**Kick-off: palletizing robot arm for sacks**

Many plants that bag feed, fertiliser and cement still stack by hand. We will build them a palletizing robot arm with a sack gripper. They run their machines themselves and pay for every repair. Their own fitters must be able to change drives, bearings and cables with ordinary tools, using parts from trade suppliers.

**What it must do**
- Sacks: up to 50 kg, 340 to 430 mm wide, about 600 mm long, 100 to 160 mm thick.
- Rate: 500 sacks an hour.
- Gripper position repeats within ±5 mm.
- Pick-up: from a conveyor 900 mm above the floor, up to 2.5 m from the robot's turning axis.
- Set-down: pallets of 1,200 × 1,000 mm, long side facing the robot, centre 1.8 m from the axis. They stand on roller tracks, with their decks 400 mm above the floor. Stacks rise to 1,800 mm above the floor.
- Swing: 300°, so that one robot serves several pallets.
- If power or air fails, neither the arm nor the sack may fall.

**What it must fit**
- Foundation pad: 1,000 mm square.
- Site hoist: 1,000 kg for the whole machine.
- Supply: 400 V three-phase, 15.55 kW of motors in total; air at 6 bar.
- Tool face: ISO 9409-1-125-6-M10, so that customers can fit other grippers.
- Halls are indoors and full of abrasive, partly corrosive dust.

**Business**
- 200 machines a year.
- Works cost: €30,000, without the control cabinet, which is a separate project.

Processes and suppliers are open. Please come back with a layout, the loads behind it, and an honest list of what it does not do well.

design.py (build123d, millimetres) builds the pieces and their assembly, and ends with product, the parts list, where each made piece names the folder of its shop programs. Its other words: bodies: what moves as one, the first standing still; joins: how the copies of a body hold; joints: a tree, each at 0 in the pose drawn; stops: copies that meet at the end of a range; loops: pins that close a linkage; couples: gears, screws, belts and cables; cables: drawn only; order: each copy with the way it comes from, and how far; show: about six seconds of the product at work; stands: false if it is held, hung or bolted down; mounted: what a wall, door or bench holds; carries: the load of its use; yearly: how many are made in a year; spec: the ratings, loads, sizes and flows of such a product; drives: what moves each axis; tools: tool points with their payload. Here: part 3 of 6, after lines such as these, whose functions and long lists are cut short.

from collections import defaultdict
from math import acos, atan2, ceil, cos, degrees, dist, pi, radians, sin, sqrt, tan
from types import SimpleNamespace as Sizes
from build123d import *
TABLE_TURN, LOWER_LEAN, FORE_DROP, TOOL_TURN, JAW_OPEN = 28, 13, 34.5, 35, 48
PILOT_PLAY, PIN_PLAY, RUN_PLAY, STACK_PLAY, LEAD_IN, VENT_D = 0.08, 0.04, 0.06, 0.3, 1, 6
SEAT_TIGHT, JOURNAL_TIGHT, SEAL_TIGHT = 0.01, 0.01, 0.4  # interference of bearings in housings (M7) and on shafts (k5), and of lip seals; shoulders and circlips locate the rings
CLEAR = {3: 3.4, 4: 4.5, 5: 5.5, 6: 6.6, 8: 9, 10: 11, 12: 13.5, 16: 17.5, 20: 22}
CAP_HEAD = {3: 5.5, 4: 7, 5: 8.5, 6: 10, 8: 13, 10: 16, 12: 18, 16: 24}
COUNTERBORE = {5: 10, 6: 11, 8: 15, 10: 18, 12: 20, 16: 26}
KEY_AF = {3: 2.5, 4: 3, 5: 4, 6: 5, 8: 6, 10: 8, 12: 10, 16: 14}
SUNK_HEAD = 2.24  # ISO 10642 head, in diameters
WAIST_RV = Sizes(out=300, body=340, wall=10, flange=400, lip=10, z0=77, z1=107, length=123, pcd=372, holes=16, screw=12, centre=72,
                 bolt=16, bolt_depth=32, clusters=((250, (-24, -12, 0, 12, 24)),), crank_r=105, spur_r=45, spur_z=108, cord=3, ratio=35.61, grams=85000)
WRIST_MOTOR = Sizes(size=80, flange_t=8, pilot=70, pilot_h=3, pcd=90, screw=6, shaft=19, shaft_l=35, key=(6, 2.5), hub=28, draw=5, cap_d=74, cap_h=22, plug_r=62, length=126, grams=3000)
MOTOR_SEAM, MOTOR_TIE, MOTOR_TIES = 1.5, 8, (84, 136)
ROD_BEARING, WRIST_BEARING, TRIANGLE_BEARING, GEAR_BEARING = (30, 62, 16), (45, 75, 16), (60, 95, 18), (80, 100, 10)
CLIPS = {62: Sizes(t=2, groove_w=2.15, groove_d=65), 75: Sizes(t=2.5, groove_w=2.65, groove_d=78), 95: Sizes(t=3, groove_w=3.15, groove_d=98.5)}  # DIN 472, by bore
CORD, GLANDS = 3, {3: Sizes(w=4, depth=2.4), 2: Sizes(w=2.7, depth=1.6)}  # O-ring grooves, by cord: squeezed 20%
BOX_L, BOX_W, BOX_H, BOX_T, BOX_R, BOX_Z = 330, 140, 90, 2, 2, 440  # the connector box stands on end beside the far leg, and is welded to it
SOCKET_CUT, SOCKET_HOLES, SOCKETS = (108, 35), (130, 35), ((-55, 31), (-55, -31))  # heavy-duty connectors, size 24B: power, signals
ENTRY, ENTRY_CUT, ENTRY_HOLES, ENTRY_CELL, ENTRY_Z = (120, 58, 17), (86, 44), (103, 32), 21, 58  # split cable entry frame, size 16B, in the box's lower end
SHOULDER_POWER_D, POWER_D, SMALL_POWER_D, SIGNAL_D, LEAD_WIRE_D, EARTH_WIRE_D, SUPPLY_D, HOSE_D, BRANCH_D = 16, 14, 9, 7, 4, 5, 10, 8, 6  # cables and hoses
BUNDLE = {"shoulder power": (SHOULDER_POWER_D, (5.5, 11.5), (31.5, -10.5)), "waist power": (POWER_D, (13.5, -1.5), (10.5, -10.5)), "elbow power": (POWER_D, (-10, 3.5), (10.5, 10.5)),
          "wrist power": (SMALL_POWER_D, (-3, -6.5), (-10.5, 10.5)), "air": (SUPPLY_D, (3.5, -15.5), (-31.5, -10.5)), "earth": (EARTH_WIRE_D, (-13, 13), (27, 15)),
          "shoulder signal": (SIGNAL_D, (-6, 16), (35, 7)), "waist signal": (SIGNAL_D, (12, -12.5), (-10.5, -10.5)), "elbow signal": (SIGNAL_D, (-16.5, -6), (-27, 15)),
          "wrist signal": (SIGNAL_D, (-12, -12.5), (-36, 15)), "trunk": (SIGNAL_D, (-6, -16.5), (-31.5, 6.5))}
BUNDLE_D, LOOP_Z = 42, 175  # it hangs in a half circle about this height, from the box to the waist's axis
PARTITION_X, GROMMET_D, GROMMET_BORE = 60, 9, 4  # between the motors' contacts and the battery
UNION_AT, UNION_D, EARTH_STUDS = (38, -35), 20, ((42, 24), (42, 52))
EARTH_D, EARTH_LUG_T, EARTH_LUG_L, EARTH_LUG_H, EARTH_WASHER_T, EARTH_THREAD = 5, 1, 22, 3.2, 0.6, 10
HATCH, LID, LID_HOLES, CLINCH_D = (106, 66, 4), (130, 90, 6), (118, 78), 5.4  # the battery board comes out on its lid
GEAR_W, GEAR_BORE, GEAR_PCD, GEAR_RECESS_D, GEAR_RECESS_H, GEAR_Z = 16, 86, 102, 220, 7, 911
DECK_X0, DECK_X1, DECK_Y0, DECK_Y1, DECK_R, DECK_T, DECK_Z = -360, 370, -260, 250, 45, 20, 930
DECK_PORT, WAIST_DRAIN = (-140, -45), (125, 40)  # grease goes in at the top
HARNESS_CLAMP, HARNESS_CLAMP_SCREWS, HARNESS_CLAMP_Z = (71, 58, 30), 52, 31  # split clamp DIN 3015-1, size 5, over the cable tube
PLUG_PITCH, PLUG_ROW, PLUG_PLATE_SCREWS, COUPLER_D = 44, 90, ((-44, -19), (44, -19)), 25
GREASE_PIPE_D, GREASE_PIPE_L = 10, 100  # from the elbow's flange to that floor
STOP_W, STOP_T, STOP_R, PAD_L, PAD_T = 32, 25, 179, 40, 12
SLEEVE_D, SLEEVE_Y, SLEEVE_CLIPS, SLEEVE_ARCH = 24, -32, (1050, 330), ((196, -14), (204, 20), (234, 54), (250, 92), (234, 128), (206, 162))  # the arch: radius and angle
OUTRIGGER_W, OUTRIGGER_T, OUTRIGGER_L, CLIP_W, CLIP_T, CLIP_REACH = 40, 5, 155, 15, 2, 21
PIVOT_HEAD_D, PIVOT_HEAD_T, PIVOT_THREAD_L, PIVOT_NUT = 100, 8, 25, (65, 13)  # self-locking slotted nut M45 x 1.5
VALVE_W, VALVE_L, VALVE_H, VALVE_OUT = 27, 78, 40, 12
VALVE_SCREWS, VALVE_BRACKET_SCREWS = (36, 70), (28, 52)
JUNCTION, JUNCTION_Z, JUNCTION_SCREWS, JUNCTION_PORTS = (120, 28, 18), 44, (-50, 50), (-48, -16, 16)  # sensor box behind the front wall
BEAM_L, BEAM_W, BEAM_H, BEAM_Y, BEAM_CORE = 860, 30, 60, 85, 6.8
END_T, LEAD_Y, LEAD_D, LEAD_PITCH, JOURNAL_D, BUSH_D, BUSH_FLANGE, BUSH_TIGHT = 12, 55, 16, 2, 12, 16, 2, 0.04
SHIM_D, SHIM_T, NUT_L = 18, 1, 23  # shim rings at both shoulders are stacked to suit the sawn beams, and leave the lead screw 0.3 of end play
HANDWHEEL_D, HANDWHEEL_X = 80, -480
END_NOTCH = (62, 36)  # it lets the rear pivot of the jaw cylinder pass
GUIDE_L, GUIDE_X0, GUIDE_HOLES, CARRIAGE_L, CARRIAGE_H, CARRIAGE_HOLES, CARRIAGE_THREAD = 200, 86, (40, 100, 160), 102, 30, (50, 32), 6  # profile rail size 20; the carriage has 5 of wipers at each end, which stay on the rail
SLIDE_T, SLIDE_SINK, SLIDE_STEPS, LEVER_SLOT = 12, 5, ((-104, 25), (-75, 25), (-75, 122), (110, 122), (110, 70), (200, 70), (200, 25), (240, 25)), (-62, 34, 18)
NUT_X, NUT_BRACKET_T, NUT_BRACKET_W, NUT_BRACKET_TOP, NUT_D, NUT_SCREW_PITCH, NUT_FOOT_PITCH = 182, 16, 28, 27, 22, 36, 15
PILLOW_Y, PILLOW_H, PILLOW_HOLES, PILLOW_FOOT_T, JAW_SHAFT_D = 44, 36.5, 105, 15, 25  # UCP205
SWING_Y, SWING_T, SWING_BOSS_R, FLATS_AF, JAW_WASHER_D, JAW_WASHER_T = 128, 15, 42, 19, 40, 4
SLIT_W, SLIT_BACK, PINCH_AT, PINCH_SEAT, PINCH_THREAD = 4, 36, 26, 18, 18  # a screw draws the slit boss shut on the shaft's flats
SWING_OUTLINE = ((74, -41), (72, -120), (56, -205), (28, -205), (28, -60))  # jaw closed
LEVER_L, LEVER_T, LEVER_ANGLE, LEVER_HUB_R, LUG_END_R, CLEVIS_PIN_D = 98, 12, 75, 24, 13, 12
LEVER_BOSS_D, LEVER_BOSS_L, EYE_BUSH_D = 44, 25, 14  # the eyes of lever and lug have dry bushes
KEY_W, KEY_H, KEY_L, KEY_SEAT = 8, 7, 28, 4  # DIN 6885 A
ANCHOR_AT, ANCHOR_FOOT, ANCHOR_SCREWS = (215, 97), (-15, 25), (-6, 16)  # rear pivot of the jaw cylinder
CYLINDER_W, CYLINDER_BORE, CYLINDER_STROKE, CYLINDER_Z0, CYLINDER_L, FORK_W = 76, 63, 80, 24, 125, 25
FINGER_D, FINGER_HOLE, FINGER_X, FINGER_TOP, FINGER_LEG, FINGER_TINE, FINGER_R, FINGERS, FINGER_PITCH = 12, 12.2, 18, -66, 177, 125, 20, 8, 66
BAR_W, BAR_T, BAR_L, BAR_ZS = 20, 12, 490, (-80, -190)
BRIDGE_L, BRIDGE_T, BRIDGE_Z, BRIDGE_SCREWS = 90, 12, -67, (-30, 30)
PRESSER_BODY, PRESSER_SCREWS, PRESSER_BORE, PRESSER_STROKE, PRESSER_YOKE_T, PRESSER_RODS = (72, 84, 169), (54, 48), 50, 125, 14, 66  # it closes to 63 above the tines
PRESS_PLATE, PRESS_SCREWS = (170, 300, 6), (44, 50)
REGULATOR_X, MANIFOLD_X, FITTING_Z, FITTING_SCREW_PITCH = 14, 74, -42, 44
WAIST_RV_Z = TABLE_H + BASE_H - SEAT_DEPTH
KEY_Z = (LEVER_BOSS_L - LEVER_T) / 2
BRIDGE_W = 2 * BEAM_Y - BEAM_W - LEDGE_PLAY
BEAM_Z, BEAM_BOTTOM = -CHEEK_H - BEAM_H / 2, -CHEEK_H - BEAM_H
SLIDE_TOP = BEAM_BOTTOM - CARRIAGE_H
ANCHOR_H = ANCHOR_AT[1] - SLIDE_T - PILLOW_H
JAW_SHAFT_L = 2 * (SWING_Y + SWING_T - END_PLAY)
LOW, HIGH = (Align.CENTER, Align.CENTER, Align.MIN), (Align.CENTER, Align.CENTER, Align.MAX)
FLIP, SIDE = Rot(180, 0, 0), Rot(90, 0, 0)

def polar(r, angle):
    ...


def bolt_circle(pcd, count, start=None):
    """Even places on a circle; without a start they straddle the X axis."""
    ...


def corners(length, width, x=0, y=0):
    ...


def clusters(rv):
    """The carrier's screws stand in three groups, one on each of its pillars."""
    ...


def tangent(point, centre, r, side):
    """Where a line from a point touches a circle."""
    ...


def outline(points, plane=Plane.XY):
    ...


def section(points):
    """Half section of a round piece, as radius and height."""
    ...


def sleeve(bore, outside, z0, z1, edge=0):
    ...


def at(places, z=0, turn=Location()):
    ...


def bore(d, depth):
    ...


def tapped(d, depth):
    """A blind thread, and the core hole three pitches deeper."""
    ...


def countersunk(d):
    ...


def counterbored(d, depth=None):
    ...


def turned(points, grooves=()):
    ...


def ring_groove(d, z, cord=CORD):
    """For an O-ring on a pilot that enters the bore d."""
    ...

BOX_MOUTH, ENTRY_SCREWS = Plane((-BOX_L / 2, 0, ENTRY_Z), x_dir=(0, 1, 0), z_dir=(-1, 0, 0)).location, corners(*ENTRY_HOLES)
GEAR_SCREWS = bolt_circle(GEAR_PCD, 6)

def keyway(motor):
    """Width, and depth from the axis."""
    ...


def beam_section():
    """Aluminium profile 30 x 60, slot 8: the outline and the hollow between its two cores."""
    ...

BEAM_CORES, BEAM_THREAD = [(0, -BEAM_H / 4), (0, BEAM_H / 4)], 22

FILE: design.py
def make_beam():
    with BuildPart() as part:
        with BuildSketch(Plane.YZ):
            add(outline(beam_section()[0]))
            add(outline(beam_section()[1]), mode=Mode.SUBTRACT)
            with Locations(*BEAM_CORES):
                Circle(BEAM_CORE / 2, mode=Mode.SUBTRACT)
        extrude(amount=BEAM_L / 2, both=True)
        with Locations(*[Pos(s * BEAM_L / 2, y, z) * Rot(0, s * 90, 0) for y, z in BEAM_CORES for s in (1, -1)]):
            bore(8, BEAM_THREAD)
    return part.part


END_SCREWS = corners(2 * BEAM_Y, BEAM_H / 2)


def make_end_plate():
    with BuildPart() as part:
        with BuildSketch():
            RectangleRounded(2 * BEAM_Y + BEAM_W, BEAM_H, 3)
            with Locations((0, -BEAM_H / 2)):
                RectangleRounded(END_NOTCH[0], 2 * END_NOTCH[1], 6, mode=Mode.SUBTRACT)
        extrude(amount=END_T)
        with Locations(*END_SCREWS):
            Hole(CLEAR[8] / 2)
        with Locations((LEAD_Y, 0)):
            Hole(BUSH_D / 2)
    return part.part


CARRIAGE_SCREWS = [p for s in (1, -1) for p in corners(*CARRIAGE_HOLES, 0, s * BEAM_Y)]
PILLOW_SCREWS = corners(PILLOW_HOLES, 2 * PILLOW_Y)
NUT_FOOT_SCREWS = [(NUT_X, s * LEAD_Y + t * NUT_FOOT_PITCH / 2) for s in (1, -1) for t in (1, -1)]
ANCHOR_FOOT_SCREWS = [(ANCHOR_AT[0] + x, 0) for x in ANCHOR_SCREWS]


def make_slide_plate():
    """Drawn about the jaw shaft; it serves both jaws, so it has holes for the lead nut on both sides."""
    with BuildPart() as part:
        with BuildSketch() as sketch:
            add(outline([*SLIDE_STEPS, *[(x, -y) for x, y in SLIDE_STEPS[::-1]]]))
            fillet(sketch.vertices(), 6)
            with Locations((sum(LEVER_SLOT[:2]) / 2, 0)):
                RectangleRounded(LEVER_SLOT[1] - LEVER_SLOT[0], LEVER_SLOT[2], 4, mode=Mode.SUBTRACT)
        extrude(amount=SLIDE_T)
        with Locations(*at(CARRIAGE_SCREWS, 0, FLIP)):
            counterbored(5, SLIDE_SINK)
        for places, screw in ((PILLOW_SCREWS, 10), (NUT_FOOT_SCREWS + ANCHOR_FOOT_SCREWS, 6)):
            with Locations(*places):
                Hole(CLEAR[screw] / 2)
    return part.part


NUT_H, NUT_SCREWS = BEAM_Z - SLIDE_TOP, [(0, s * NUT_SCREW_PITCH / 2) for s in (1, -1)]


def make_nut_bracket():
    with BuildPart() as part:
        extrude(outline(corners(NUT_BRACKET_W, NUT_H + NUT_BRACKET_TOP, 0, (NUT_BRACKET_TOP - NUT_H) / 2)), NUT_BRACKET_T)
        Hole((NUT_D + 0.5) / 2)
        with Locations(*NUT_SCREWS):
            Hole(5 / 2)
        with Locations(*[Pos(s * NUT_FOOT_PITCH / 2, -NUT_H, NUT_BRACKET_T / 2) * SIDE for s in (1, -1)]):
            tapped(6, 16)
    return part.part


def make_cylinder_lug():
    toe, heel = (ANCHOR_FOOT[0], -ANCHOR_H), (ANCHOR_FOOT[1], 0)
    with BuildPart() as part:
        with BuildSketch():
            add(outline([toe, (heel[0], -ANCHOR_H), heel, tangent(heel, (0, 0), LUG_END_R, 1), (0, 0), tangent(toe, (0, 0), LUG_END_R, -1)]))
            Circle(LUG_END_R)
        extrude(amount=LEVER_T)
        Hole(EYE_BUSH_D / 2)
        with Locations(*[Pos(x, -ANCHOR_H, LEVER_T / 2) * SIDE for x in ANCHOR_SCREWS]):
            tapped(6, 16)
    return part.part


def make_jaw_shaft():
    with BuildPart() as part:
        Cylinder(JAW_SHAFT_D / 2, JAW_SHAFT_L)
        with Locations(*[(s * (FLATS_AF + JAW_SHAFT_D) / 2, 0, t * (SWING_Y + SWING_T)) for s in (1, -1) for t in (1, -1)]):
            Box(JAW_SHAFT_D, JAW_SHAFT_D, 2 * SWING_T, mode=Mode.SUBTRACT)
        with BuildSketch(Plane.YZ.offset(JAW_SHAFT_D / 2 - KEY_SEAT)), Locations((0, KEY_Z)):
            SlotOverall(KEY_L, KEY_W, rotation=90)
        extrude(amount=KEY_H, mode=Mode.SUBTRACT)
        with Locations(Pos(0, 0, JAW_SHAFT_L / 2), Pos(0, 0, -JAW_SHAFT_L / 2) * FLIP):
            tapped(8, 19)
    return part.part


LEVER_KEYWAY = JAW_SHAFT_D / 2 + KEY_H - KEY_SEAT + 0.3


def lever_outline():
    a = degrees(acos((LEVER_HUB_R - LUG_END_R) / LEVER_L))
    (x0, y0), (x1, y1) = polar(LEVER_HUB_R, a), polar(LUG_END_R, a)
    with BuildSketch() as sketch:
        add(outline([(x0, -y0), (LEVER_L + x1, -y1), (LEVER_L + x1, y1), (x0, y0)]))
        Circle(LEVER_HUB_R)
        with Locations((LEVER_L, 0)):
            Circle(LUG_END_R)
    return sketch.sketch


def make_jaw_lever():
    with BuildPart() as part:
        extrude(lever_outline(), LEVER_T)
        Cylinder(LEVER_BOSS_D / 2, LEVER_BOSS_L, align=LOW)
        Hole((JAW_SHAFT_D + 0.02) / 2)
        Box(LEVER_KEYWAY, KEY_W, LEVER_BOSS_L, align=(Align.MIN, Align.CENTER, Align.MIN), mode=Mode.SUBTRACT)
        with Locations((LEVER_L, 0)):
            Hole(EYE_BUSH_D / 2)
        with Locations(Pos(0, 0, LEVER_T / 2) * Rot(0, 90, 0)):
            bore(6, 2 * LEVER_HUB_R)
    return part.part


SWING_SEAT_D, SWING_SEAT_AF = JAW_SHAFT_D + RUN_PLAY, FLATS_AF + RUN_PLAY
PINCH = Rot(0, 0, LEVER_ANGLE) * Pos(PINCH_SEAT, PINCH_AT, SWING_T / 2) * Rot(0, 90, 0)  # square to the flats


def swing_outline():
    with BuildSketch() as sketch:
        add(outline([(0, 0), tangent(SWING_OUTLINE[0], (0, 0), SWING_BOSS_R, 1), *SWING_OUTLINE, polar(SWING_BOSS_R, -80)]))
        Circle(SWING_BOSS_R)
        for corner, r in zip(SWING_OUTLINE, (40, 100, 8)):
            fillet(sketch.vertices().sort_by_distance(corner)[0], r)
    return sketch.sketch


def make_swing_arm():
    with BuildPart() as part:
        extrude(swing_outline(), SWING_T)
        with BuildSketch():
            Circle(SWING_SEAT_D / 2)
            Rectangle(SWING_SEAT_AF, 2 * JAW_SHAFT_D, rotation=LEVER_ANGLE, mode=Mode.INTERSECT)
            with Locations(polar(SWING_BOSS_R - SLIT_BACK / 2, LEVER_ANGLE + 90)):
                SlotOverall(2 * SWING_BOSS_R + SLIT_BACK, SLIT_W, rotation=LEVER_ANGLE + 90)
        extrude(amount=SWING_T, mode=Mode.SUBTRACT)
        with Locations(PINCH):
            Cylinder(COUNTERBORE[6] / 2, SWING_BOSS_R, align=LOW, mode=Mode.SUBTRACT)
            bore(CLEAR[6], PINCH_SEAT)
            tapped(6, PINCH_SEAT + SLIT_W / 2 + PINCH_THREAD)
        with Locations(*[Pos(FINGER_X + BAR_W / 2, z, SWING_T / 2) * Rot(0, -90, 0) for z in BAR_ZS]):
            tapped(6, 18)
    return part.part


JAW_WASHER = [(CLEAR[8] / 2, 0), (JAW_WASHER_D / 2, 0), (JAW_WASHER_D / 2, JAW_WASHER_T, LEAD_IN), (CLEAR[8] / 2, JAW_WASHER_T)]


def make_jaw_washer():
    return turned(JAW_WASHER)


FINGER_ZS, SWING_ZS = [FINGER_PITCH * (k - (FINGERS - 1) / 2) for k in range(FINGERS)], [s * (SWING_Y + SWING_T / 2) for s in (1, -1)]


def make_finger_bar():
    with BuildPart() as part:
        Box(BAR_W, BAR_T, BAR_L)
        with Locations(*[Pos(0, 0, z) * SIDE for z in FINGER_ZS]):
            Hole(FINGER_HOLE / 2)
        with Locations(*[Pos(0, 0, z) * Rot(0, 90, 0) for z in SWING_ZS]):
            Hole(CLEAR[6] / 2)
    return part.part


FINGER_TIP = 2


def make_finger():
    with BuildPart() as part:
        with BuildLine() as path:
            FilletPolyline((0, 0), (0, -FINGER_LEG), (-FINGER_TINE, -FINGER_LEG), radius=FINGER_R)
        with BuildSketch(Plane.XZ):
            Circle(FINGER_D / 2)
        sweep(path=path.line)
        chamfer([f.edge() for f in part.faces().filter_by(GeomType.PLANE)], FINGER_TIP)
    return part.part


def make_presser_bridge():
    with BuildPart() as part:
        Box(BRIDGE_L, BRIDGE_W, BRIDGE_T, align=LOW)
        with Locations(*corners(*PRESSER_SCREWS)):
            Hole(CLEAR[8] / 2)
        with Locations(*[Pos(x, -s * BRIDGE_W / 2, BRIDGE_T / 2) * Rot(s * 90, 0, 0) for x in BRIDGE_SCREWS for s in (1, -1)]):
            tapped(6, 15)
    return part.part


def make_press_plate():
    with BuildPart() as part:
        with BuildSketch():
            RectangleRounded(*PRESS_PLATE[:2], 25)
        extrude(amount=PRESS_PLATE[2])
        with Locations(*at(corners(*PRESS_SCREWS), 0, FLIP)):
            countersunk(6)
    return part.part


# ================================================================ bought parts
def hex_socket(af, top, depth):
    extrude(outline(bolt_circle(af / cos(pi / 6), 6), Plane.XY.offset(top - depth)), depth, mode=Mode.SUBTRACT)


def hexagon(af, z0, z1):
    extrude(outline(bolt_circle(af / cos(pi / 6), 6, 0), Plane.XY.offset(z0)), z1 - z0)


def shank(d, length):
    return [(0, -length), (d / 2, -length, min(0.6, 0.12 * d))]


def make_cap_screw(d, length):
    with BuildPart() as part:
        revolve(section([*shank(d, length), (d / 2, 0), (CAP_HEAD[d] / 2, 0), (CAP_HEAD[d] / 2, d, 0.09 * d), (0, d)]), Axis.Z)
        hex_socket(KEY_AF[d], d, 0.55 * d)
    return part.part


def make_button_screw(d, length):
    r, h = {4: 3.8, 5: 4.75, 6: 5.25, 10: 8.75}[d], 0.55 * d
    with BuildPart() as part:
        revolve(section([*shank(d, length), (d / 2, 0), (r, 0), (r, 0.15 * h), (0.9 * r, 0.4 * h), (0.4 * r, h), (0, h)]), Axis.Z)
        hex_socket(0.6 * d, h, 0.6 * h)
    return part.part


def make_sunk_screw(d, length):
    r = SUNK_HEAD * d / 2
    with BuildPart() as part:
        revolve(section([*shank(d, length), (d / 2, d / 2 - r), (r, 0), (0, 0)]), Axis.Z)
        hex_socket(0.6 * d, 0, 0.4 * d)
    return part.part


def make_hex_bolt(d, length):
    with BuildPart() as part:
        revolve(section([*shank(d, length), (d / 2, 0), (0, 0)]), Axis.Z)
        hexagon(1.5 * d, 0, 0.625 * d)
    return part.part


def make_set_screw(d, length):
    with BuildPart() as part:
        revolve(section([*shank(d, length), (d / 2, 0), (0, 0)]), Axis.Z)
        hex_socket(d / 2, 0, 0.39 * d)
    return part.part


def make_lock_nut():
    with BuildPart() as part:
        hexagon(16, 0, 8.4)
        with Locations((0, 0, 8.4)):
            Cone(7.5, 6.4, 3, align=LOW)
        Hole(5)
    return part.part


def make_dowel(d, length):
    return turned(sleeve(0, d, 0, length, d / 10))


def make_grease_nipple():
    with BuildPart() as part:
        revolve(section([*shank(8, 6), (4, 0), (2.5, 5), (2.5, 8), (3.25, 9), (3.25, 11), (2, 13), (0, 13)]), Axis.Z)
        hexagon(10, 0, 4)
    return part.part


def make_grease_plug():
    with BuildPart() as part:
        revolve(section([*shank(8, 8), (4, 0), (6, 0), (6, 4, 0.5), (0, 4)]), Axis.Z)
        hex_socket(4, 4, 4)
    return part.part


def make_clinch_nut():
    return turned([(2, -0.9), (CLINCH_D / 2, -0.9), (CLINCH_D / 2, 0), (3.95, 0), (3.95, 2), (2, 2)])


def make_slot_nut(d):
    """Its origin lies in the face of the profile."""
    with BuildPart() as part:
        half = [(3.9, -0.4), (3.9, -2.2), (7.8, -2.2), (7.8, -5.2), (4.6, -8.4)]
        extrude(outline([*half, *[(-y, z) for y, z in half[::-1]]], Plane.YZ), 10, both=True)
        Hole(d / 2)
    return part.part


def make_ring(bore_d, outside, width):
    return turned(sleeve(bore_d, outside, 0, width))


def make_lip_seal(size):
    d, outside, w = (size[0] - SEAL_TIGHT) / 2, (size[1] + SEAL_TIGHT) / 2, size[2]
    return turned([(d, 0), (outside, 0), (outside, w), (outside - 1.5, w), (outside - 1.5, 2), (d + 1.5, 2), (d + 1.5, w - 1), (d, w - 1)])


def race(size):
    """Radius at which the two rings of a bearing are parted."""
    return (size[0] + 0.42 * (size[1] - size[0])) / 2


def make_inner_ring(size):
    r, w = race(size), size[2]
    return turned([(size[0] / 2, 0, 0.3), (r, 0), (r, 0.3 * w), (r + 2, 0.4 * w), (r + 2, 0.6 * w), (r, 0.7 * w), (r, w), (size[0] / 2, w, 0.3)])


def make_outer_ring(size):
    r, w = race(size) + 0.03, size[2]
    return turned([(r, 0), (size[1] / 2, 0, 0.3), (size[1] / 2, w, 0.3), (r, w), (r, 0.7 * w), (r + 2, 0.6 * w), (r + 2, 0.4 * w), (r, 0.3 * w)])


def make_circlip(d):
    with BuildPart() as part:
        revolve(section(sleeve(d - 7, CLIPS[d].groove_d, 0, CLIPS[d].t)), Axis.Z, 325)
    return part.part


def make_o_ring(d, cord=CORD):
    """In its groove under the bore d, drawn into both by its squeeze."""
    with BuildPart() as part:
        with BuildSketch(Plane.XZ):
            with Locations(((d - GLANDS[cord].depth) / 2, 0)):
                Circle(cord / 2)
        revolve(axis=Axis.Z)
    return part.part

def make_slotted_nut():
    with BuildPart() as part:
        revolve(section(sleeve(WRIST_BEARING[0], PIVOT_NUT[0], 0, PIVOT_NUT[1], 0.5)), Axis.Z)
        with PolarLocations(PIVOT_NUT[0] / 2, 4):
            Box(5, 6, PIVOT_NUT[1], align=LOW, mode=Mode.SUBTRACT)
    return part.part


def make_stop_pad():
    with BuildPart() as part:
        Box(STOP_T, PAD_L, PAD_T, align=LOW)
    return part.part


def make_socket():
    """Bulkhead housing with its insert; the mouth looks toward +Z."""
    with BuildPart() as part:
        with BuildSketch():
            RectangleRounded(SOCKET_HOLES[0] + 10, SOCKET_HOLES[1] + 10, 4)
        extrude(amount=4)
        with BuildSketch():
            RectangleRounded(SOCKET_CUT[0] + 12, SOCKET_CUT[1] + 8, 5)
        extrude(amount=27)
        Box(SOCKET_CUT[0] - 4, SOCKET_CUT[1] - 2, 10, align=HIGH)
        with Locations((0, 0, 27)):
            Box(SOCKET_CUT[0], SOCKET_CUT[1], 14, align=HIGH, mode=Mode.SUBTRACT)
        with Locations((SOCKET_CUT[0] / 2 - 2, 0, 13)):
            Box(4, 6, 12, align=LOW)
        with Locations(*corners(*SOCKET_HOLES)):
            Hole(CLEAR[4] / 2)
    return part.part


ENTRY_INSERT = (4 * ENTRY_CELL, 2 * ENTRY_CELL)


def make_entry_frame():
    """Open at one side, so that cables with their plugs on are laid in."""
    with BuildPart() as part:
        with BuildSketch():
            RectangleRounded(*ENTRY[:2], 5)
            split(bisect_by=Plane.XZ.offset(-ENTRY_CELL))
            Rectangle(*ENTRY_INSERT, mode=Mode.SUBTRACT)
            with Locations(*ENTRY_SCREWS):
                Circle(CLEAR[4] / 2, mode=Mode.SUBTRACT)
        extrude(amount=ENTRY[2])
    return part.part


def make_entry_bar():
    """It shuts the frame and squeezes the grommets."""
    with BuildPart() as part:
        with BuildSketch():
            RectangleRounded(*ENTRY[:2], 5)
            split(bisect_by=Plane.XZ.offset(-ENTRY_CELL), keep=Keep.BOTTOM)
        extrude(amount=ENTRY[2])
    return part.part


def make_entry_insert():
    with BuildPart() as part:
        with BuildSketch():
            Rectangle(*ENTRY_INSERT)
            for d, _, (x, y) in BUNDLE.values():
                with Locations((x, y)):
                    Circle(d / 2, mode=Mode.SUBTRACT)
                    Rectangle(0.2, ENTRY_CELL, align=(Align.CENTER, Align.MIN if y > 0 else Align.MAX), mode=Mode.SUBTRACT)
        extrude(amount=ENTRY[2])
    return part.part


def make_harness_clamp():
    """One half; Z is the bundle's axis."""
    with BuildPart() as part:
        Box(HARNESS_CLAMP[0], HARNESS_CLAMP[1] / 2, HARNESS_CLAMP[2], align=(Align.CENTER, Align.MIN, Align.CENTER))
        Hole(BUNDLE_D / 2)
        with Locations(*[Pos(s * HARNESS_CLAMP_SCREWS / 2, 0, 0) * SIDE for s in (1, -1)]):
            Hole(CLEAR[6] / 2)
    return part.part


def make_sleeve_clip():
    """Rubber-lined P-clip, about its screw."""
    r = SLEEVE_D / 2 + CLIP_T
    with BuildPart() as part:
        with BuildSketch(Plane.XZ):
            with Locations((-CLIP_W / 2, 0)):
                Rectangle(CLIP_W / 2 + CLIP_REACH, CLIP_T, align=(Align.MIN, Align.MIN))
            with Locations((CLIP_REACH, r)):
                Circle(r - 0.1)
                Circle(SLEEVE_D / 2, mode=Mode.SUBTRACT)
        extrude(amount=CLIP_W / 2, both=True)
        Hole(CLEAR[5] / 2)
    return part.part


ROUND_PLUG_D, COUPLER_BACK, COUPLER_NECK, COUPLER_NOSE, ROUND_PLUG_END = 23, 55, 10, 20, 70  # circular connectors M23


def make_coupler():
    """It is put through the plate from behind, and passes the cable tube with its cable on."""
    return turned([(0, -COUPLER_BACK), (11, -COUPLER_BACK, 2), (11, -4), (15, -4), (15, 0), (COUPLER_D / 2, 0), (COUPLER_D / 2, COUPLER_NECK),
                   (ROUND_PLUG_D / 2, COUPLER_NECK), (ROUND_PLUG_D / 2, COUPLER_NOSE, 0.5), (0, COUPLER_NOSE)])


def make_coupler_nut():
    with BuildPart() as part:
        hexagon(29, 0, 4)
        Hole(COUPLER_D / 2)
    return part.part


def screw_plug(d, start, nose, end, lead=0):
    """A keyed plug with its coupling nut, on a socket whose thread d ends at nose; a moulded one has its lead in it."""
    r, step = 0.6 * d, nose + d / 2
    return turned([(lead / 2, nose), (d / 2, nose), (d / 2, start), (r, start), (r, step), (r - 1, step), (r - 1, end, 0.1 * d), (lead / 2, end)])


def make_round_plug():
    return screw_plug(ROUND_PLUG_D, COUPLER_NECK + 2, COUPLER_NOSE, ROUND_PLUG_END)


def make_grease_pipe():
    with BuildPart() as part:
        revolve(section([*shank(8, 6), (4, 0), (GREASE_PIPE_D / 2, 0), (GREASE_PIPE_D / 2, GREASE_PIPE_L), (0, GREASE_PIPE_L)]), Axis.Z)
        hexagon(11, GREASE_PIPE_L - 8, GREASE_PIPE_L)
        with Locations((0, 0, GREASE_PIPE_L)):
            bore(8, 8)
        Hole(2)
    return part.part


def make_grommet():
    return turned(sleeve(GROMMET_BORE, GROMMET_D + 2, -2, BOX_T + 2, 0.5), [sleeve(GROMMET_D, GROMMET_D + 4, 0, BOX_T)])


def make_air_union():
    with BuildPart() as part:
        revolve(section([(0, -22), (UNION_D / 2, -22, 1), (UNION_D / 2, 4), (9, 4), (9, 16), (0, 16)]), Axis.Z)
        hexagon(24, 0, 8)
        Hole(4)
    return part.part


def make_earth_lug():
    """Ring terminal; its barrel looks toward -X."""
    with BuildPart() as part:
        with BuildSketch():
            with Locations((-5, 0)):
                SlotCenterToCenter(10, 10)
        extrude(amount=EARTH_LUG_T)
        with Locations(Pos(-10, 0, EARTH_LUG_H) * Rot(0, -90, 0)):
            Cylinder(3, EARTH_LUG_L - 10, align=LOW)
        Hole((EARTH_D + 0.3) / 2)
    return part.part


def make_earth_stud():
    return turned([(0, 0), (EARTH_D / 2, 0), (EARTH_D / 2, 12, 0.6), (0, 12)])


def make_earth_nut():
    with BuildPart() as part:
        hexagon(8, 0, 4.7)
        Hole(EARTH_D / 2)
    return part.part


def make_union_nut():
    with BuildPart() as part:
        hexagon(24, 0, 6)
        Hole(UNION_D / 2)
    return part.part


# ---------------------------------------------------------------- cycloidal reducers
CASE_RING = 6  # from the flange to the O-ring on the case's pilot


def stack(rv):
    """Layout of a reducer along its axis and across."""
    k = rv.out / 250
    end = rv.spur_z - 1 if rv is WAIST_RV else rv.length - 2
    z0, z1 = rv.lip + 32 * k, end - 20 * k
    return Sizes(k=k, bore=rv.body - 2 * rv.wall, pins=rv.body - 2 * rv.wall - 10 * k, z0=z0, z1=z1, end=end, bearing=20 * k, seal=10 * k, disc=(z1 - z0 - 1.5) / 2,
                 throw=2 * k, spur=12 * k, journal=24 * k, cam=34 * k, pillar=40 * k, pillar_r=0.35 * rv.out, cranks=bolt_circle(2 * rv.crank_r, 3))


def make_reducer_case(rv):
    s, body = stack(rv), (rv.body - PILOT_PLAY) / 2
    with BuildPart() as part:
        revolve(section([(s.bore / 2, rv.lip), (body, rv.lip, 0.5), (body, rv.z0), (rv.flange / 2, rv.z0), (rv.flange / 2, rv.z1), (body, rv.z1), (body, rv.length, LEAD_IN),
                         (s.bore / 2, rv.length), (s.bore / 2, s.z1), (s.pins / 2, s.z1), (s.pins / 2, s.z0), (s.bore / 2, s.z0)]), Axis.Z)
        revolve(section(ring_groove(rv.body, rv.z1 + CASE_RING, rv.cord)), Axis.Z, mode=Mode.SUBTRACT)
        with Locations(*bolt_circle(rv.pcd, rv.holes)):
            Hole(CLEAR[rv.screw] / 2)
    return part.part


def make_reducer_carrier(rv):
    s = stack(rv)
    with BuildPart() as part:
        revolve(section([(rv.centre / 2, 0), ((rv.out - PILOT_PLAY) / 2, 0, 0.5), ((rv.out - PILOT_PLAY) / 2, s.z0), (rv.centre / 2, s.z0)]), Axis.Z)
        revolve(section(sleeve(rv.centre, rv.out - PILOT_PLAY, s.z1, s.end)), Axis.Z)
        with Locations(*at(bolt_circle(2 * s.pillar_r, 3, 0), s.z0)):
            Cylinder(s.pillar / 2, s.z1 - s.z0, align=LOW)
        with Locations(*at(s.cranks, s.end)):
            bore(s.journal, s.end - 8 * s.k)
        if rv is WAIST_RV:
            with Locations((*polar(*WAIST_DRAIN), s.z0)):
                bore(8, s.z0)
        else:
            with Locations(*at(s.cranks, 0, FLIP)):
                bore(2 * rv.spur_r + 2, rv.spur_z + s.spur + 1)
        with Locations(*at(clusters(rv), 0, FLIP)):
            bore(rv.bolt, rv.bolt_depth)
    return part.part


def make_cycloid_disc(rv):
    s = stack(rv)
    with BuildPart() as part:
        with BuildSketch():
            Circle(s.pins / 2 - s.throw - 0.3)
            Circle(rv.centre / 2 + s.throw, mode=Mode.SUBTRACT)
            with Locations(*s.cranks):
                Circle(s.cam / 2, mode=Mode.SUBTRACT)
            with Locations(*bolt_circle(2 * s.pillar_r, 3, 0)):
                Circle(s.pillar / 2 + s.throw + 1, mode=Mode.SUBTRACT)
        extrude(amount=s.disc)
    return part.part


def disc_places(rv):
    s = stack(rv)
    return [Pos(s.throw, 0, s.z0 + 0.5), Pos(-s.throw, 0, s.z0 + s.disc + 1)]


def make_crankshaft(rv):
    s = stack(rv)
    z0, z1 = (10 * s.k, rv.spur_z + s.spur) if rv is WAIST_RV else (rv.spur_z, s.end)
    with BuildPart() as part:
        revolve(section(sleeve(0, s.journal, z0, z1)), Axis.Z)
        revolve(section(sleeve(0, 2 * rv.spur_r, rv.spur_z, rv.spur_z + s.spur)), Axis.Z)
        with Locations(*disc_places(rv)):
            Cylinder(s.cam / 2, s.disc, align=LOW)
    return part.part


def make_main_bearing(rv):
    return make_ring(rv.out, stack(rv).bore, stack(rv).bearing)


def make_output_seal(rv):
    return make_lip_seal((rv.out, stack(rv).bore, stack(rv).seal))


def make_input_gear(rv, motor, motor_z):
    """The hub takes the keyed shaft of the motor, whose flange stands at motor_z; a screw draws it home."""
    pinion, shaft_end, mouth = rv.crank_r - rv.spur_r - 0.1, motor_z - motor.shaft_l, motor_z - motor.pilot_h - 3
    hub = min(shaft_end - 8, rv.length - 4)  # the lip seal runs on it
    with BuildPart() as part:
        revolve(section([(0, rv.spur_z), (pinion, rv.spur_z), (pinion, hub - 2), (motor.hub / 2, hub), (motor.hub / 2, mouth, LEAD_IN),
                         (motor.shaft / 2, mouth, 0.5), (motor.shaft / 2, shaft_end), (0, shaft_end)]), Axis.Z)
        with Locations((0, 0, shaft_end)):
            Box(*keyway(motor)[::-1], motor.shaft_l, align=(Align.MIN, Align.CENTER, Align.MIN), mode=Mode.SUBTRACT)
        with Locations(Pos(0, 0, rv.spur_z) * FLIP):
            counterbored(motor.draw)
    return part.part


def make_centre_sleeve():
    """Input gear of the hollow reducer, with the seats for the centre gear and its bearing."""
    rv, top, step, journal = WAIST_RV, GEAR_Z - WAIST_RV_Z, DECK_Z - WAIST_RV_Z, (GEAR_BEARING[0] + JOURNAL_TIGHT) / 2
    r, flange, pilot = rv.crank_r - rv.spur_r - 0.1, GEAR_PCD / 2 + 7, (GEAR_BORE - PILOT_PLAY) / 2
    with BuildPart() as part:
        revolve(section([(rv.centre / 2, rv.spur_z - 0.9), (r, rv.spur_z - 0.9), (r, top - 14), (flange, top - 14), (flange, top), (pilot, top), (pilot, step, 0.5),
                         (journal, step), (journal, step + GEAR_BEARING[2], 0.5), (rv.centre / 2, step + GEAR_BEARING[2])]), Axis.Z)
        with Locations(*at(GEAR_SCREWS, top)):
            bore(6, 13)
    return part.part


# ---------------------------------------------------------------- servo motors
DRAW_THREAD = 3.2  # depth of the thread in the shaft's end, in diameters


def inside(m):
    k = m.size / 180
    return Sizes(k=k, journal=m.shaft + 5 * k, bearing_d=80 * k, bearing=18 * k, front=4 * k, rear=m.length - 26 * k, room=160 * k, gap=100 * k,
                 z0=44 * k, z1=m.length - 90 * k, brake=m.length - 64 * k, power=(-26 * k, m.length - 45 * k), signal=(26 * k, m.length + m.cap_h / 2), power_d=38 * k, signal_d=26 * k)


def plug_mouths(m):
    """Where the power and the encoder cable leave their plugs: straight out on the small motor, toward the flange on the large ones."""
    s = inside(m)
    return [(m.plug_r, y, z if m is WRIST_MOTOR else z - 55) for y, z in (s.power, s.signal)]


def make_motor_frame(m):
    s, half = inside(m), m.size / 2
    with BuildPart() as part:
        with BuildSketch():
            Rectangle(m.size, m.size)
            Circle(m.pcd / 2 + 1.25 * m.screw, mode=Mode.INTERSECT)
        extrude(amount=m.flange_t)
        Cylinder((m.pilot - PILOT_PLAY) / 2, m.pilot_h, align=HIGH)
        corner = 2 * half - (m.pcd / 2 - m.screw) * sqrt(2)
        body = outline([(*p, corner) for p in corners(m.size, m.size)])
        extrude(body, m.length)
        with BuildSketch(*[Plane.XY.offset(z) for z in (s.z0, s.z1)]):  # seams of the two end shields
            add(body)
            offset(amount=-MOTOR_SEAM, kind=Kind.INTERSECTION, mode=Mode.SUBTRACT)
        extrude(amount=MOTOR_SEAM, mode=Mode.SUBTRACT)
        with Locations((0, 0, m.length)):
            Cylinder(m.cap_d / 2, m.cap_h, align=LOW)
        fillet(part.edges().sort_by(Axis.Z)[-1], 8 * s.k)
        if m is not WRIST_MOTOR:
            with Locations(*at(corners(*MOTOR_TIES), m.length)):  # heads of the rear shield's screws
                Cylinder(CAP_HEAD[MOTOR_TIE] / 2, MOTOR_TIE, align=LOW)
        with Locations((m.cap_d / 4, 0.5 * s.signal[0], m.length)):
            Box(half - m.cap_d / 4, 80 * s.k, m.cap_h - 6 * s.k, align=(Align.MIN, Align.CENTER, Align.MIN))
        for (y, z), d in ((s.power, s.power_d), (s.signal, s.signal_d)):
            with Locations(Pos(half - 1, y, z) * Rot(0, 90, 0)):
                Cylinder(d / 2, m.plug_r - half + 1, align=LOW)
                Cylinder(0.6 * d, 28 * s.k, align=LOW)
            if m is not WRIST_MOTOR:
                with Locations((m.plug_r, y, z + 0.55 * d)):
                    Cylinder(0.52 * d, 55 + 0.55 * d, align=HIGH)
        hole, rim = s.journal / 2 + 0.5, s.bearing_d / 2
        revolve(section([(0, -m.pilot_h), (hole, -m.pilot_h), (hole, s.front), (rim, s.front), (rim, s.front + s.bearing), (s.room / 2, s.front + s.bearing), (s.room / 2, s.rear), (rim, s.rear),
                         (rim, s.rear + s.bearing), (hole, s.rear + s.bearing), (hole, m.length), (m.cap_d / 2 - 5, m.length), (m.cap_d / 2 - 5, m.length + m.cap_h - 4), (0, m.length + m.cap_h - 4)]),
                Axis.Z, mode=Mode.SUBTRACT)
        with Locations(*at(bolt_circle(m.pcd, 4), m.flange_t)):
            bore(CLEAR[m.screw], m.flange_t)
    return part.part


def make_motor_stator(m):
    s = inside(m)
    head = [(s.gap / 2 + 4 * s.k, 0), (s.gap / 2 + 4 * s.k, 18 * s.k), (s.room / 2 - 8 * s.k, 18 * s.k), (s.room / 2 - 8 * s.k, 0)]
    return turned([(s.gap / 2, s.z0), *[(r, s.z0 - z) for r, z in head], (s.room / 2, s.z0), (s.room / 2, s.z1), *[(r, s.z1 + z) for r, z in head[::-1]], (s.gap / 2, s.z1)])


def make_motor_rotor(m):
    s = inside(m)
    r, core, shoulder, disc = s.journal / 2, s.gap / 2 - 0.6, s.journal / 2 + 4 * s.k, s.brake + 6 * s.k
    with BuildPart() as part:
        revolve(section([(0, -m.shaft_l), (m.shaft / 2, -m.shaft_l, 0.5), (m.shaft / 2, -m.pilot_h), (r, -m.pilot_h), (r, s.front + s.bearing), (shoulder, s.front + s.bearing), (shoulder, s.z0), (core, s.z0),
                         (core, s.z1), (shoulder, s.z1), (shoulder, disc), (55 * s.k, disc), (55 * s.k, disc + 6 * s.k), (shoulder, disc + 6 * s.k), (shoulder, s.rear), (r, s.rear), (r, m.length - 1),
                         (6, m.length - 1), (6, m.length + m.cap_h / 2), (0, m.length + m.cap_h / 2)]), Axis.Z)
        with BuildSketch(Plane.YZ):
            with Locations((0, -0.55 * m.shaft_l)):
                SlotOverall(0.75 * m.shaft_l, m.key[0], rotation=90)
        extrude(amount=m.shaft / 2 + m.key[1])
        with Locations(Pos(0, 0, -m.shaft_l) * FLIP):
            bore(m.draw, DRAW_THREAD * m.draw)
    return part.part


def make_motor_bearing(m):
    s = inside(m)
    return make_ring(s.journal + 0.02, s.bearing_d, s.bearing)


def make_motor_brake(m):
    """Magnet body and plates round the rotor's friction disc."""
    s = inside(m)
    r, disc = s.journal / 2 + 6 * s.k, s.brake + 6 * s.k
    return turned([(r, s.brake), (70 * s.k, s.brake), (70 * s.k, s.rear), (r, s.rear), (r, disc + 6 * s.k + 0.2), (58 * s.k, disc + 6 * s.k + 0.2), (58 * s.k, disc - 0.2), (r, disc - 0.2)])


def make_motor_encoder(m):
    return turned(sleeve(12.2, 0.6 * m.cap_d, m.length, m.length + 0.6 * m.cap_h))


# ---------------------------------------------------------------- pneumatics and guides
def push_in(d=14, h=16):
    Cylinder(d / 2, h, align=LOW)


VALVE_PORTS, COIL_L, VALVE_PLUG_L = (30, 54), 70, 62


def make_valve_body():
    """X runs from the wrist outward; Z is up."""
    with BuildPart() as part:
        Box(VALVE_L, VALVE_W, VALVE_H, align=(Align.MIN, Align.CENTER, Align.CENTER))
        with Locations(*[(x, 0, VALVE_H / 2) for x in VALVE_PORTS]):
            push_in(17)
        with Locations(Pos(sum(VALVE_PORTS) / 2, 0, -VALVE_H / 2) * FLIP):
            push_in(17)
        with Locations(*[Pos(sum(VALVE_PORTS) / 2 + s * 22, 0, -VALVE_H / 2) * FLIP for s in (1, -1)]):  # silencers
            push_in(12, 8)
        with Locations(*[Pos(x - VALVE_OUT, 0, 0) * SIDE for x in VALVE_SCREWS]):
            Hole(CLEAR[4] / 2)
    return part.part


def make_valve_coil():
    with BuildPart() as part:
        with Locations((VALVE_L, 0, -3)):
            Box(COIL_L, VALVE_W - 3, VALVE_H - 6, align=(Align.MIN, Align.CENTER, Align.CENTER))
        fillet(part.edges().filter_by(Axis.X), 3)
    return part.part


def make_valve_plug():
    with BuildPart() as part:
        with Locations((VALVE_L + COIL_L, 0, -8)):
            Box(VALVE_PLUG_L - 18, VALVE_W - 3, VALVE_H - 4, align=(Align.MIN, Align.CENTER, Align.CENTER))
        fillet(part.edges().filter_by(Axis.X), 4)
        with Locations(Pos(VALVE_L + COIL_L, 0, -8) * Rot(0, 90, 0)):
            Cylinder(10, VALVE_PLUG_L, align=LOW)
    return part.part


def make_junction_box():
    """Its back lies on the wall; the sockets look toward +Y."""
    with BuildPart() as part:
        Box(*JUNCTION, align=LOW)
        with Locations(*[Pos(x, JUNCTION[1] / 2, JUNCTION[2] / 2) * Rot(-90, 0, 0) for x in JUNCTION_PORTS]):
            push_in(12, 12)
        with Locations(*[Pos(x, 0, 0) * FLIP for x in JUNCTION_SCREWS]):
            bore(4, 10)
    return part.part


SIDE_PORT = (-14, 24)


def fitting_foot():
    Box(FITTING_SCREW_PITCH + 12, 20, 4, align=LOW)
    with GridLocations(FITTING_SCREW_PITCH, 0, 2, 1):
        Hole(CLEAR[5] / 2)


def make_regulator():
    """Its foot lies on the cheek; Y is up."""
    with BuildPart() as part:
        fitting_foot()
        with Locations((0, -8, 2)):
            Box(30, 34, 40, align=LOW)
        with Locations(Pos(0, 0, 24) * SIDE):
            Cylinder(11, 70, align=LOW)
        with Locations(Pos(0, -8, 42)):  # gauge
            Cylinder(15, 10, align=LOW)
        with Locations(*[Pos(0, *SIDE_PORT) * Rot(0, s * 90, 0) for s in (1, -1)]):  # inlet, outlet
            push_in(14, 24)
    return part.part


def make_regulator_knob():
    with BuildPart() as part:
        with Locations(Pos(0, 9, 24) * Rot(-90, 0, 0)):
            Cylinder(15, 22, align=LOW)
        chamfer(part.edges().sort_by(Axis.Y)[-1], 3)
    return part.part


MANIFOLD_PORTS, MANIFOLD_ROWS = (12, 28), (-14, -30)


def make_manifold():
    """Two ways, each from an inlet on top to two outlets at the side; a shuttle valve feeds the regulator from whichever is under pressure."""
    with BuildPart() as part:
        fitting_foot()
        with Locations((0, -14, 2)):
            Box(30, 50, 36, align=LOW)
        with Locations(*[Pos(0, 11, z) * Rot(-90, 0, 0) for z in MANIFOLD_PORTS], Pos(-15, *SIDE_PORT) * Rot(0, -90, 0)):
            push_in(13, 8)
        with Locations(*[Pos(15, y, z) * Rot(0, 90, 0) for y in MANIFOLD_ROWS for z in MANIFOLD_PORTS]):
            push_in(11, 8)
    return part.part


PRESSER_OUTLETS, COIL_SOCKET = (-8, 8), Pos(0, -22, 44) * SIDE  # on the far cheek
HOSE_FITTINGS = [*[Pos(x, -26, 18) * SIDE for x in PRESSER_OUTLETS], Pos(-15, *SIDE_PORT) * Rot(0, -90, 0)]  # outlets, inlet
PORT_THREAD, PORT_PITCH, PORT_DEPTH, HOSE_FITTING = 9.728, 0.907, 7, (13, 10)  # G1/8, ISO 228
BOX_SOCKETS = [Pos(0, 12 - 24 * k, 22) for k in range(4)]  # trunk, left and right reed switches, presser valve
SOCKET_L, TRUNK_THREAD, SENSOR_THREAD, TRUNK_PLUG_END, SENSOR_PLUG_END = 8, 12, 8, 46, 34  # circular connectors M12 and M8


def make_presser_valve():
    """Its foot lies on the cheek; Y is up. One socket serves both coils."""
    with BuildPart() as part:
        fitting_foot()
        with Locations((0, -8, 2)):
            Box(30, 36, 30, align=LOW)
            Box(24, 28, 54, align=LOW)
        with Locations(*HOSE_FITTINGS):
            bore(PORT_THREAD, PORT_DEPTH)
        with Locations(COIL_SOCKET):
            push_in(SENSOR_THREAD, SOCKET_L)
    return part.part


def make_hose_fitting():
    with BuildPart() as part:
        push_in(*HOSE_FITTING)
        Cylinder(PORT_THREAD / 2, PORT_DEPTH - 2, align=HIGH)
    return part.part


def make_gripper_box():
    """Its sockets look outward, a finger's room apart."""
    with BuildPart() as part:
        fitting_foot()
        with Locations((0, -24, 2)):
            Box(30, 96, 20, align=LOW)
        for socket, d in zip(BOX_SOCKETS, (TRUNK_THREAD, *[SENSOR_THREAD] * 3)):
            with Locations(socket):
                push_in(d, SOCKET_L)
    return part.part


def make_trunk_plug():
    return screw_plug(TRUNK_THREAD, 2, SOCKET_L, TRUNK_PLUG_END, LEAD_WIRE_D)


def make_sensor_plug():
    return screw_plug(SENSOR_THREAD, 2, SOCKET_L, SENSOR_PLUG_END, LEAD_WIRE_D)


LEVER_TIP = polar(LEVER_L, LEVER_ANGLE + JAW_OPEN)
CYLINDER_OPEN = dist(LEVER_TIP, ANCHOR_AT)
CYLINDER_TRAVEL = CYLINDER_OPEN - dist(polar(LEVER_L, LEVER_ANGLE), ANCHOR_AT)
PISTON_H, PISTON_ROD_D, END_CAP = 25, 20, 10
LOCK_VALVE, LOCK_PORT_L = (20, 23, CYLINDER_L - 6), 10
LOCK_X, LOCK_Z, LOCK_PORTS = (CYLINDER_W + LOCK_VALVE[0]) / 2, CYLINDER_Z0 + CYLINDER_L / 2, (-6, 6)
REED_Y, REED_L, REED_ZS = 16, 24, (CYLINDER_Z0 + 30, CYLINDER_Z0 + CYLINDER_L - 30)
REED_LEAD = (CYLINDER_W / 2 + 3, -REED_Y)


def fork(z0, z1, slot_z0, slot_z1, pin_z):
    with Locations((0, 0, z0)):
        Box(2 * LUG_END_R - 2, FORK_W, z1 - z0, align=LOW)
    with Locations((0, 0, slot_z0)):
        Box(2 * LUG_END_R, LEVER_T + 0.5, slot_z1 - slot_z0, align=LOW, mode=Mode.SUBTRACT)
    with Locations(Pos(0, 0, pin_z) * SIDE):
        Hole(CLEVIS_PIN_D / 2)


def make_cylinder_barrel():
    """Z runs from the rear pivot along the rod; the ports look toward +X."""
    with BuildPart() as part:
        with BuildSketch(Plane.XY.offset(CYLINDER_Z0)):
            RectangleRounded(CYLINDER_W, CYLINDER_W, 9)
        extrude(amount=CYLINDER_L)
        fork(-LUG_END_R, CYLINDER_Z0, -LUG_END_R, CYLINDER_Z0 - 3, 0)
        with Locations(*[(CYLINDER_W / 2 + 2, -REED_Y, z) for z in REED_ZS]):  # reed switches: jaw closed, jaw open
            Box(8, 6, REED_L)
        with Locations((0, 0, CYLINDER_Z0 + CYLINDER_L)):
            bore(PISTON_ROD_D + RUN_PLAY, END_CAP)
        with Locations((0, 0, CYLINDER_Z0 + CYLINDER_L - END_CAP)):
            bore(CYLINDER_BORE, CYLINDER_STROKE + PISTON_H)
    return part.part


def make_lock_valve():
    """Two pilot check valves, straight on the cylinder's ports: air leaves one end only while the other is fed."""
    with BuildPart() as part:
        with Locations((LOCK_X, 0, LOCK_Z)):
            Box(*LOCK_VALVE)
            with Locations(*[Pos(LOCK_VALVE[0] / 2, 0, s * LOCK_VALVE[2] / 3) * Rot(0, 90, 0) for s in (1, -1)]):  # flow controls
                push_in(10, 4)
            with Locations(*[(0, y, LOCK_VALVE[2] / 2) for y in LOCK_PORTS]):
                push_in(10, LOCK_PORT_L)
    return part.part


def make_cylinder_rod():
    top = CYLINDER_Z0 + CYLINDER_L - END_CAP - (CYLINDER_STROKE - CYLINDER_TRAVEL) / 2
    with BuildPart() as part:
        with Locations((0, 0, top)):
            Cylinder((CYLINDER_BORE - RUN_PLAY) / 2, PISTON_H, align=HIGH)
            Cylinder(PISTON_ROD_D / 2, CYLINDER_OPEN - 32 - top, align=LOW)
        fork(CYLINDER_OPEN - 36, CYLINDER_OPEN + LUG_END_R, CYLINDER_OPEN - 28, CYLINDER_OPEN + LUG_END_R, CYLINDER_OPEN)
    return part.part


def make_shoulder_screw():
    with BuildPart() as part:
        r = (CLEVIS_PIN_D - RUN_PLAY) / 2
        revolve(section([*shank(10, FORK_W + 16), (5, -FORK_W), (r, -FORK_W), (r, 0), (9, 0), (9, 8, 0.8), (0, 8)]), Axis.Z)
        hex_socket(6, 8, 5)
    return part.part


def make_eye_bush():
    r = (EYE_BUSH_D + BUSH_TIGHT) / 2
    return turned([(CLEVIS_PIN_D / 2, 0), (r, 0, 0.3), (r, LEVER_T, 0.3), (CLEVIS_PIN_D / 2, LEVER_T)])


PRESSER_PISTON_ROD_D, PRESSER_ROD_D, PRESSER_GAP, PRESSER_PORTS = 16, 12, 2, (-85, -155)
PRESSER_LOCK, PRESSER_PORT_Y = (23, 20, 96), PRESSER_BODY[1] / 2 + 34


def make_presser_body():
    with BuildPart() as part:
        Box(*PRESSER_BODY, align=HIGH)
        chamfer(part.edges().filter_by(Axis.Z), 3)
        with Locations((0, 0, -END_CAP)):
            bore(PRESSER_BORE, PRESSER_STROKE + PISTON_H)
            bore(PRESSER_PISTON_ROD_D + RUN_PLAY, PRESSER_BODY[2])
        with GridLocations(0, PRESSER_RODS, 1, 2):
            Hole((PRESSER_ROD_D + RUN_PLAY) / 2)
        with Locations(*corners(*PRESSER_SCREWS)):
            bore(8, 18)
    return part.part


def make_presser_lock():
    """Two pilot check valves, straight on the cylinder's ports: the presser stays on the sack without current or air."""
    with BuildPart() as part:
        with Locations((0, PRESSER_BODY[1] / 2, sum(PRESSER_PORTS) / 2)):
            Box(*PRESSER_LOCK, align=(Align.CENTER, Align.MIN, Align.CENTER))
        with Locations(*[Pos(0, PRESSER_PORT_Y, z) * SIDE for z in PRESSER_PORTS]):
            push_in(15, 16)
    return part.part


PRESSER_YOKE_Z = -PRESSER_BODY[2] - PRESSER_GAP - PRESSER_YOKE_T


def make_presser_ram():
    with BuildPart() as part:
        with Locations((0, 0, PRESSER_YOKE_Z)):
            Box(PRESSER_BODY[0] - 10, PRESSER_BODY[1] - 2, PRESSER_YOKE_T, align=LOW)
            Cylinder(PRESSER_PISTON_ROD_D / 2, -PRESSER_YOKE_Z - END_CAP, align=LOW)
            with GridLocations(0, PRESSER_RODS, 1, 2):
                Cylinder(PRESSER_ROD_D / 2, -PRESSER_YOKE_Z - 2, align=LOW)
        with Locations((0, 0, -END_CAP)):
            Cylinder((PRESSER_BORE - RUN_PLAY) / 2, PISTON_H, align=HIGH)
        with Locations(*at(corners(*PRESS_SCREWS), PRESSER_YOKE_Z, FLIP)):
            bore(6, PRESSER_YOKE_T)
    return part.part


def rail_section(play=0):
    half = [(10 + play, -play), (10 + play, 5), (7.5 + play, 7.5), (7.5 + play, 10.5), (10 + play, 13), (10 + play, 17.5 + play)]
    return outline([*half, *[(-y, z) for y, z in half[::-1]]], Plane.YZ)


def make_guide_rail():
    with BuildPart() as part:
        extrude(rail_section(), GUIDE_L, dir=(1, 0, 0))
        with Locations(*[(x, 0, 17.5) for x in GUIDE_HOLES]):
            CounterBoreHole(3, 4.75, 8.5)
    return part.part


def make_carriage():
    with BuildPart() as part:
        with Locations((0, 0, CARRIAGE_H)):
            Box(CARRIAGE_L, 44, CARRIAGE_H - 4.6, align=HIGH)
        extrude(rail_section(0.03), CARRIAGE_L, both=True, mode=Mode.SUBTRACT)
        with Locations(*at(corners(*CARRIAGE_HOLES), CARRIAGE_H)):
            bore(5, CARRIAGE_THREAD)
    return part.part


PILLOW_RACE, PILLOW_SET_Z = 17, 14


def make_pillow_block():
    """Z is the shaft's axis; the foot looks toward +Y."""
    with BuildPart() as part:
        with BuildSketch():
            Circle(34)
            Rectangle(68, PILLOW_H - 1, align=(Align.CENTER, Align.MIN))
        extrude(amount=10, both=True)
        with Locations((0, PILLOW_H, 0)):
            Box(140, PILLOW_FOOT_T, 36, align=(Align.CENTER, Align.MAX, Align.CENTER))
        Hole(PILLOW_RACE + 0.03)
        Cylinder(PILLOW_RACE + 3.03, 8.06, mode=Mode.SUBTRACT)
        with Locations(*[Pos(s * PILLOW_HOLES / 2, 0, 0) * SIDE for s in (1, -1)]):
            Hole(CLEAR[10] / 2 + 0.5)
    return part.part


def make_pillow_insert():
    with BuildPart() as part:
        revolve(section(sleeve(JAW_SHAFT_D, 2 * PILLOW_RACE, -14, 20)), Axis.Z)
        revolve(section(sleeve(JAW_SHAFT_D, 2 * PILLOW_RACE + 6, -4, 4)), Axis.Z)
        with Locations(Pos(0, 0, PILLOW_SET_Z) * Rot(0, 90, 0)):
            bore(6, JAW_SHAFT_D)
    return part.part


def make_key():
    with BuildPart() as part:
        with BuildSketch(Plane.YZ.offset(JAW_SHAFT_D / 2 - KEY_SEAT)), Locations((0, KEY_Z)):
            SlotOverall(KEY_L, KEY_W, rotation=90)
        extrude(amount=KEY_H)
    return part.part


LEAD_HALF, WHEEL_FLAT, WHEEL_SET = BEAM_L / 2 - BUSH_FLANGE - SHIM_T - STACK_PLAY / 2, 5, 8


def make_lead_screw():
    """Tr16 x 2, which locks itself, one half right-handed and one left-handed; the handwheel's end lies toward -Z."""
    r, end = (JOURNAL_D - RUN_PLAY) / 2, HANDWHEEL_X - 22
    with BuildPart() as part:
        revolve(section([(0, end), (r, end, 0.5), (r, -LEAD_HALF), (LEAD_D / 2, -LEAD_HALF), (LEAD_D / 2, LEAD_HALF), (r, LEAD_HALF), (r, BEAM_L / 2 + END_T, 0.5), (0, BEAM_L / 2 + END_T)]), Axis.Z)
        with Locations((WHEEL_FLAT, 0, end)):
            Box(5, JOURNAL_D, 20, align=(Align.MIN, Align.CENTER, Align.MIN), mode=Mode.SUBTRACT)
    return part.part


WIPER, WIPER_ZS = (LEAD_D, 19, 3), (1, 2 - NUT_L)  # bore, outside, width; in a groove near each end of the nut


def make_lead_nut():
    with BuildPart() as part:
        with BuildSketch():
            SlotOverall(NUT_SCREW_PITCH + 14, NUT_D + 4, rotation=90)
        extrude(amount=6)
        Cylinder(NUT_D / 2, NUT_L, align=HIGH)
        Hole((LEAD_D + 0.1) / 2)
        for z in WIPER_ZS:
            revolve(section(sleeve(WIPER[0], WIPER[1], z, z + WIPER[2])), Axis.Z, mode=Mode.SUBTRACT)
        with Locations(*NUT_SCREWS):
            Hole(CLEAR[5] / 2)
    return part.part


def make_lead_bush():
    r = (BUSH_D + BUSH_TIGHT) / 2
    return turned([(JOURNAL_D / 2, -END_T), (r, -END_T, 0.5), (r, 0), (11, 0), (11, BUSH_FLANGE), (JOURNAL_D / 2, BUSH_FLANGE)])


def make_handwheel():
    r = HANDWHEEL_D / 2
    with BuildPart() as part:
        revolve(section([(JOURNAL_D / 2, 0), (13, 0, 1), (13, 16), (r - 8, 20), (r - 8, 28), (13, 24), (JOURNAL_D / 2, 24)]), Axis.Z)
        with Locations((0, 0, 24)):
            Torus(r - 7, 7)
        with Locations((0, r - 8, 26)):
            Cylinder(6, 30, align=LOW)
        with Locations(Pos(0, 0, WHEEL_SET) * Rot(0, -90, 0)):
            bore(6, 14)
    return part.part


# ================================================================ places
def near(y):
    """In a side view: a piece that stands on the depth y and rises toward the viewer."""
    return Pos(0, 0, -y)


def far(y):
    return Pos(0, 0, -y) * FLIP


def each(frame, places, z=0, turn=Location()):
    return [frame * place for place in at(places, z, turn)]


def spin(angle):
    return Rot(0, 0, angle)


ACROSS = Plane.YZ.location
TABLE = spin(TABLE_TURN)
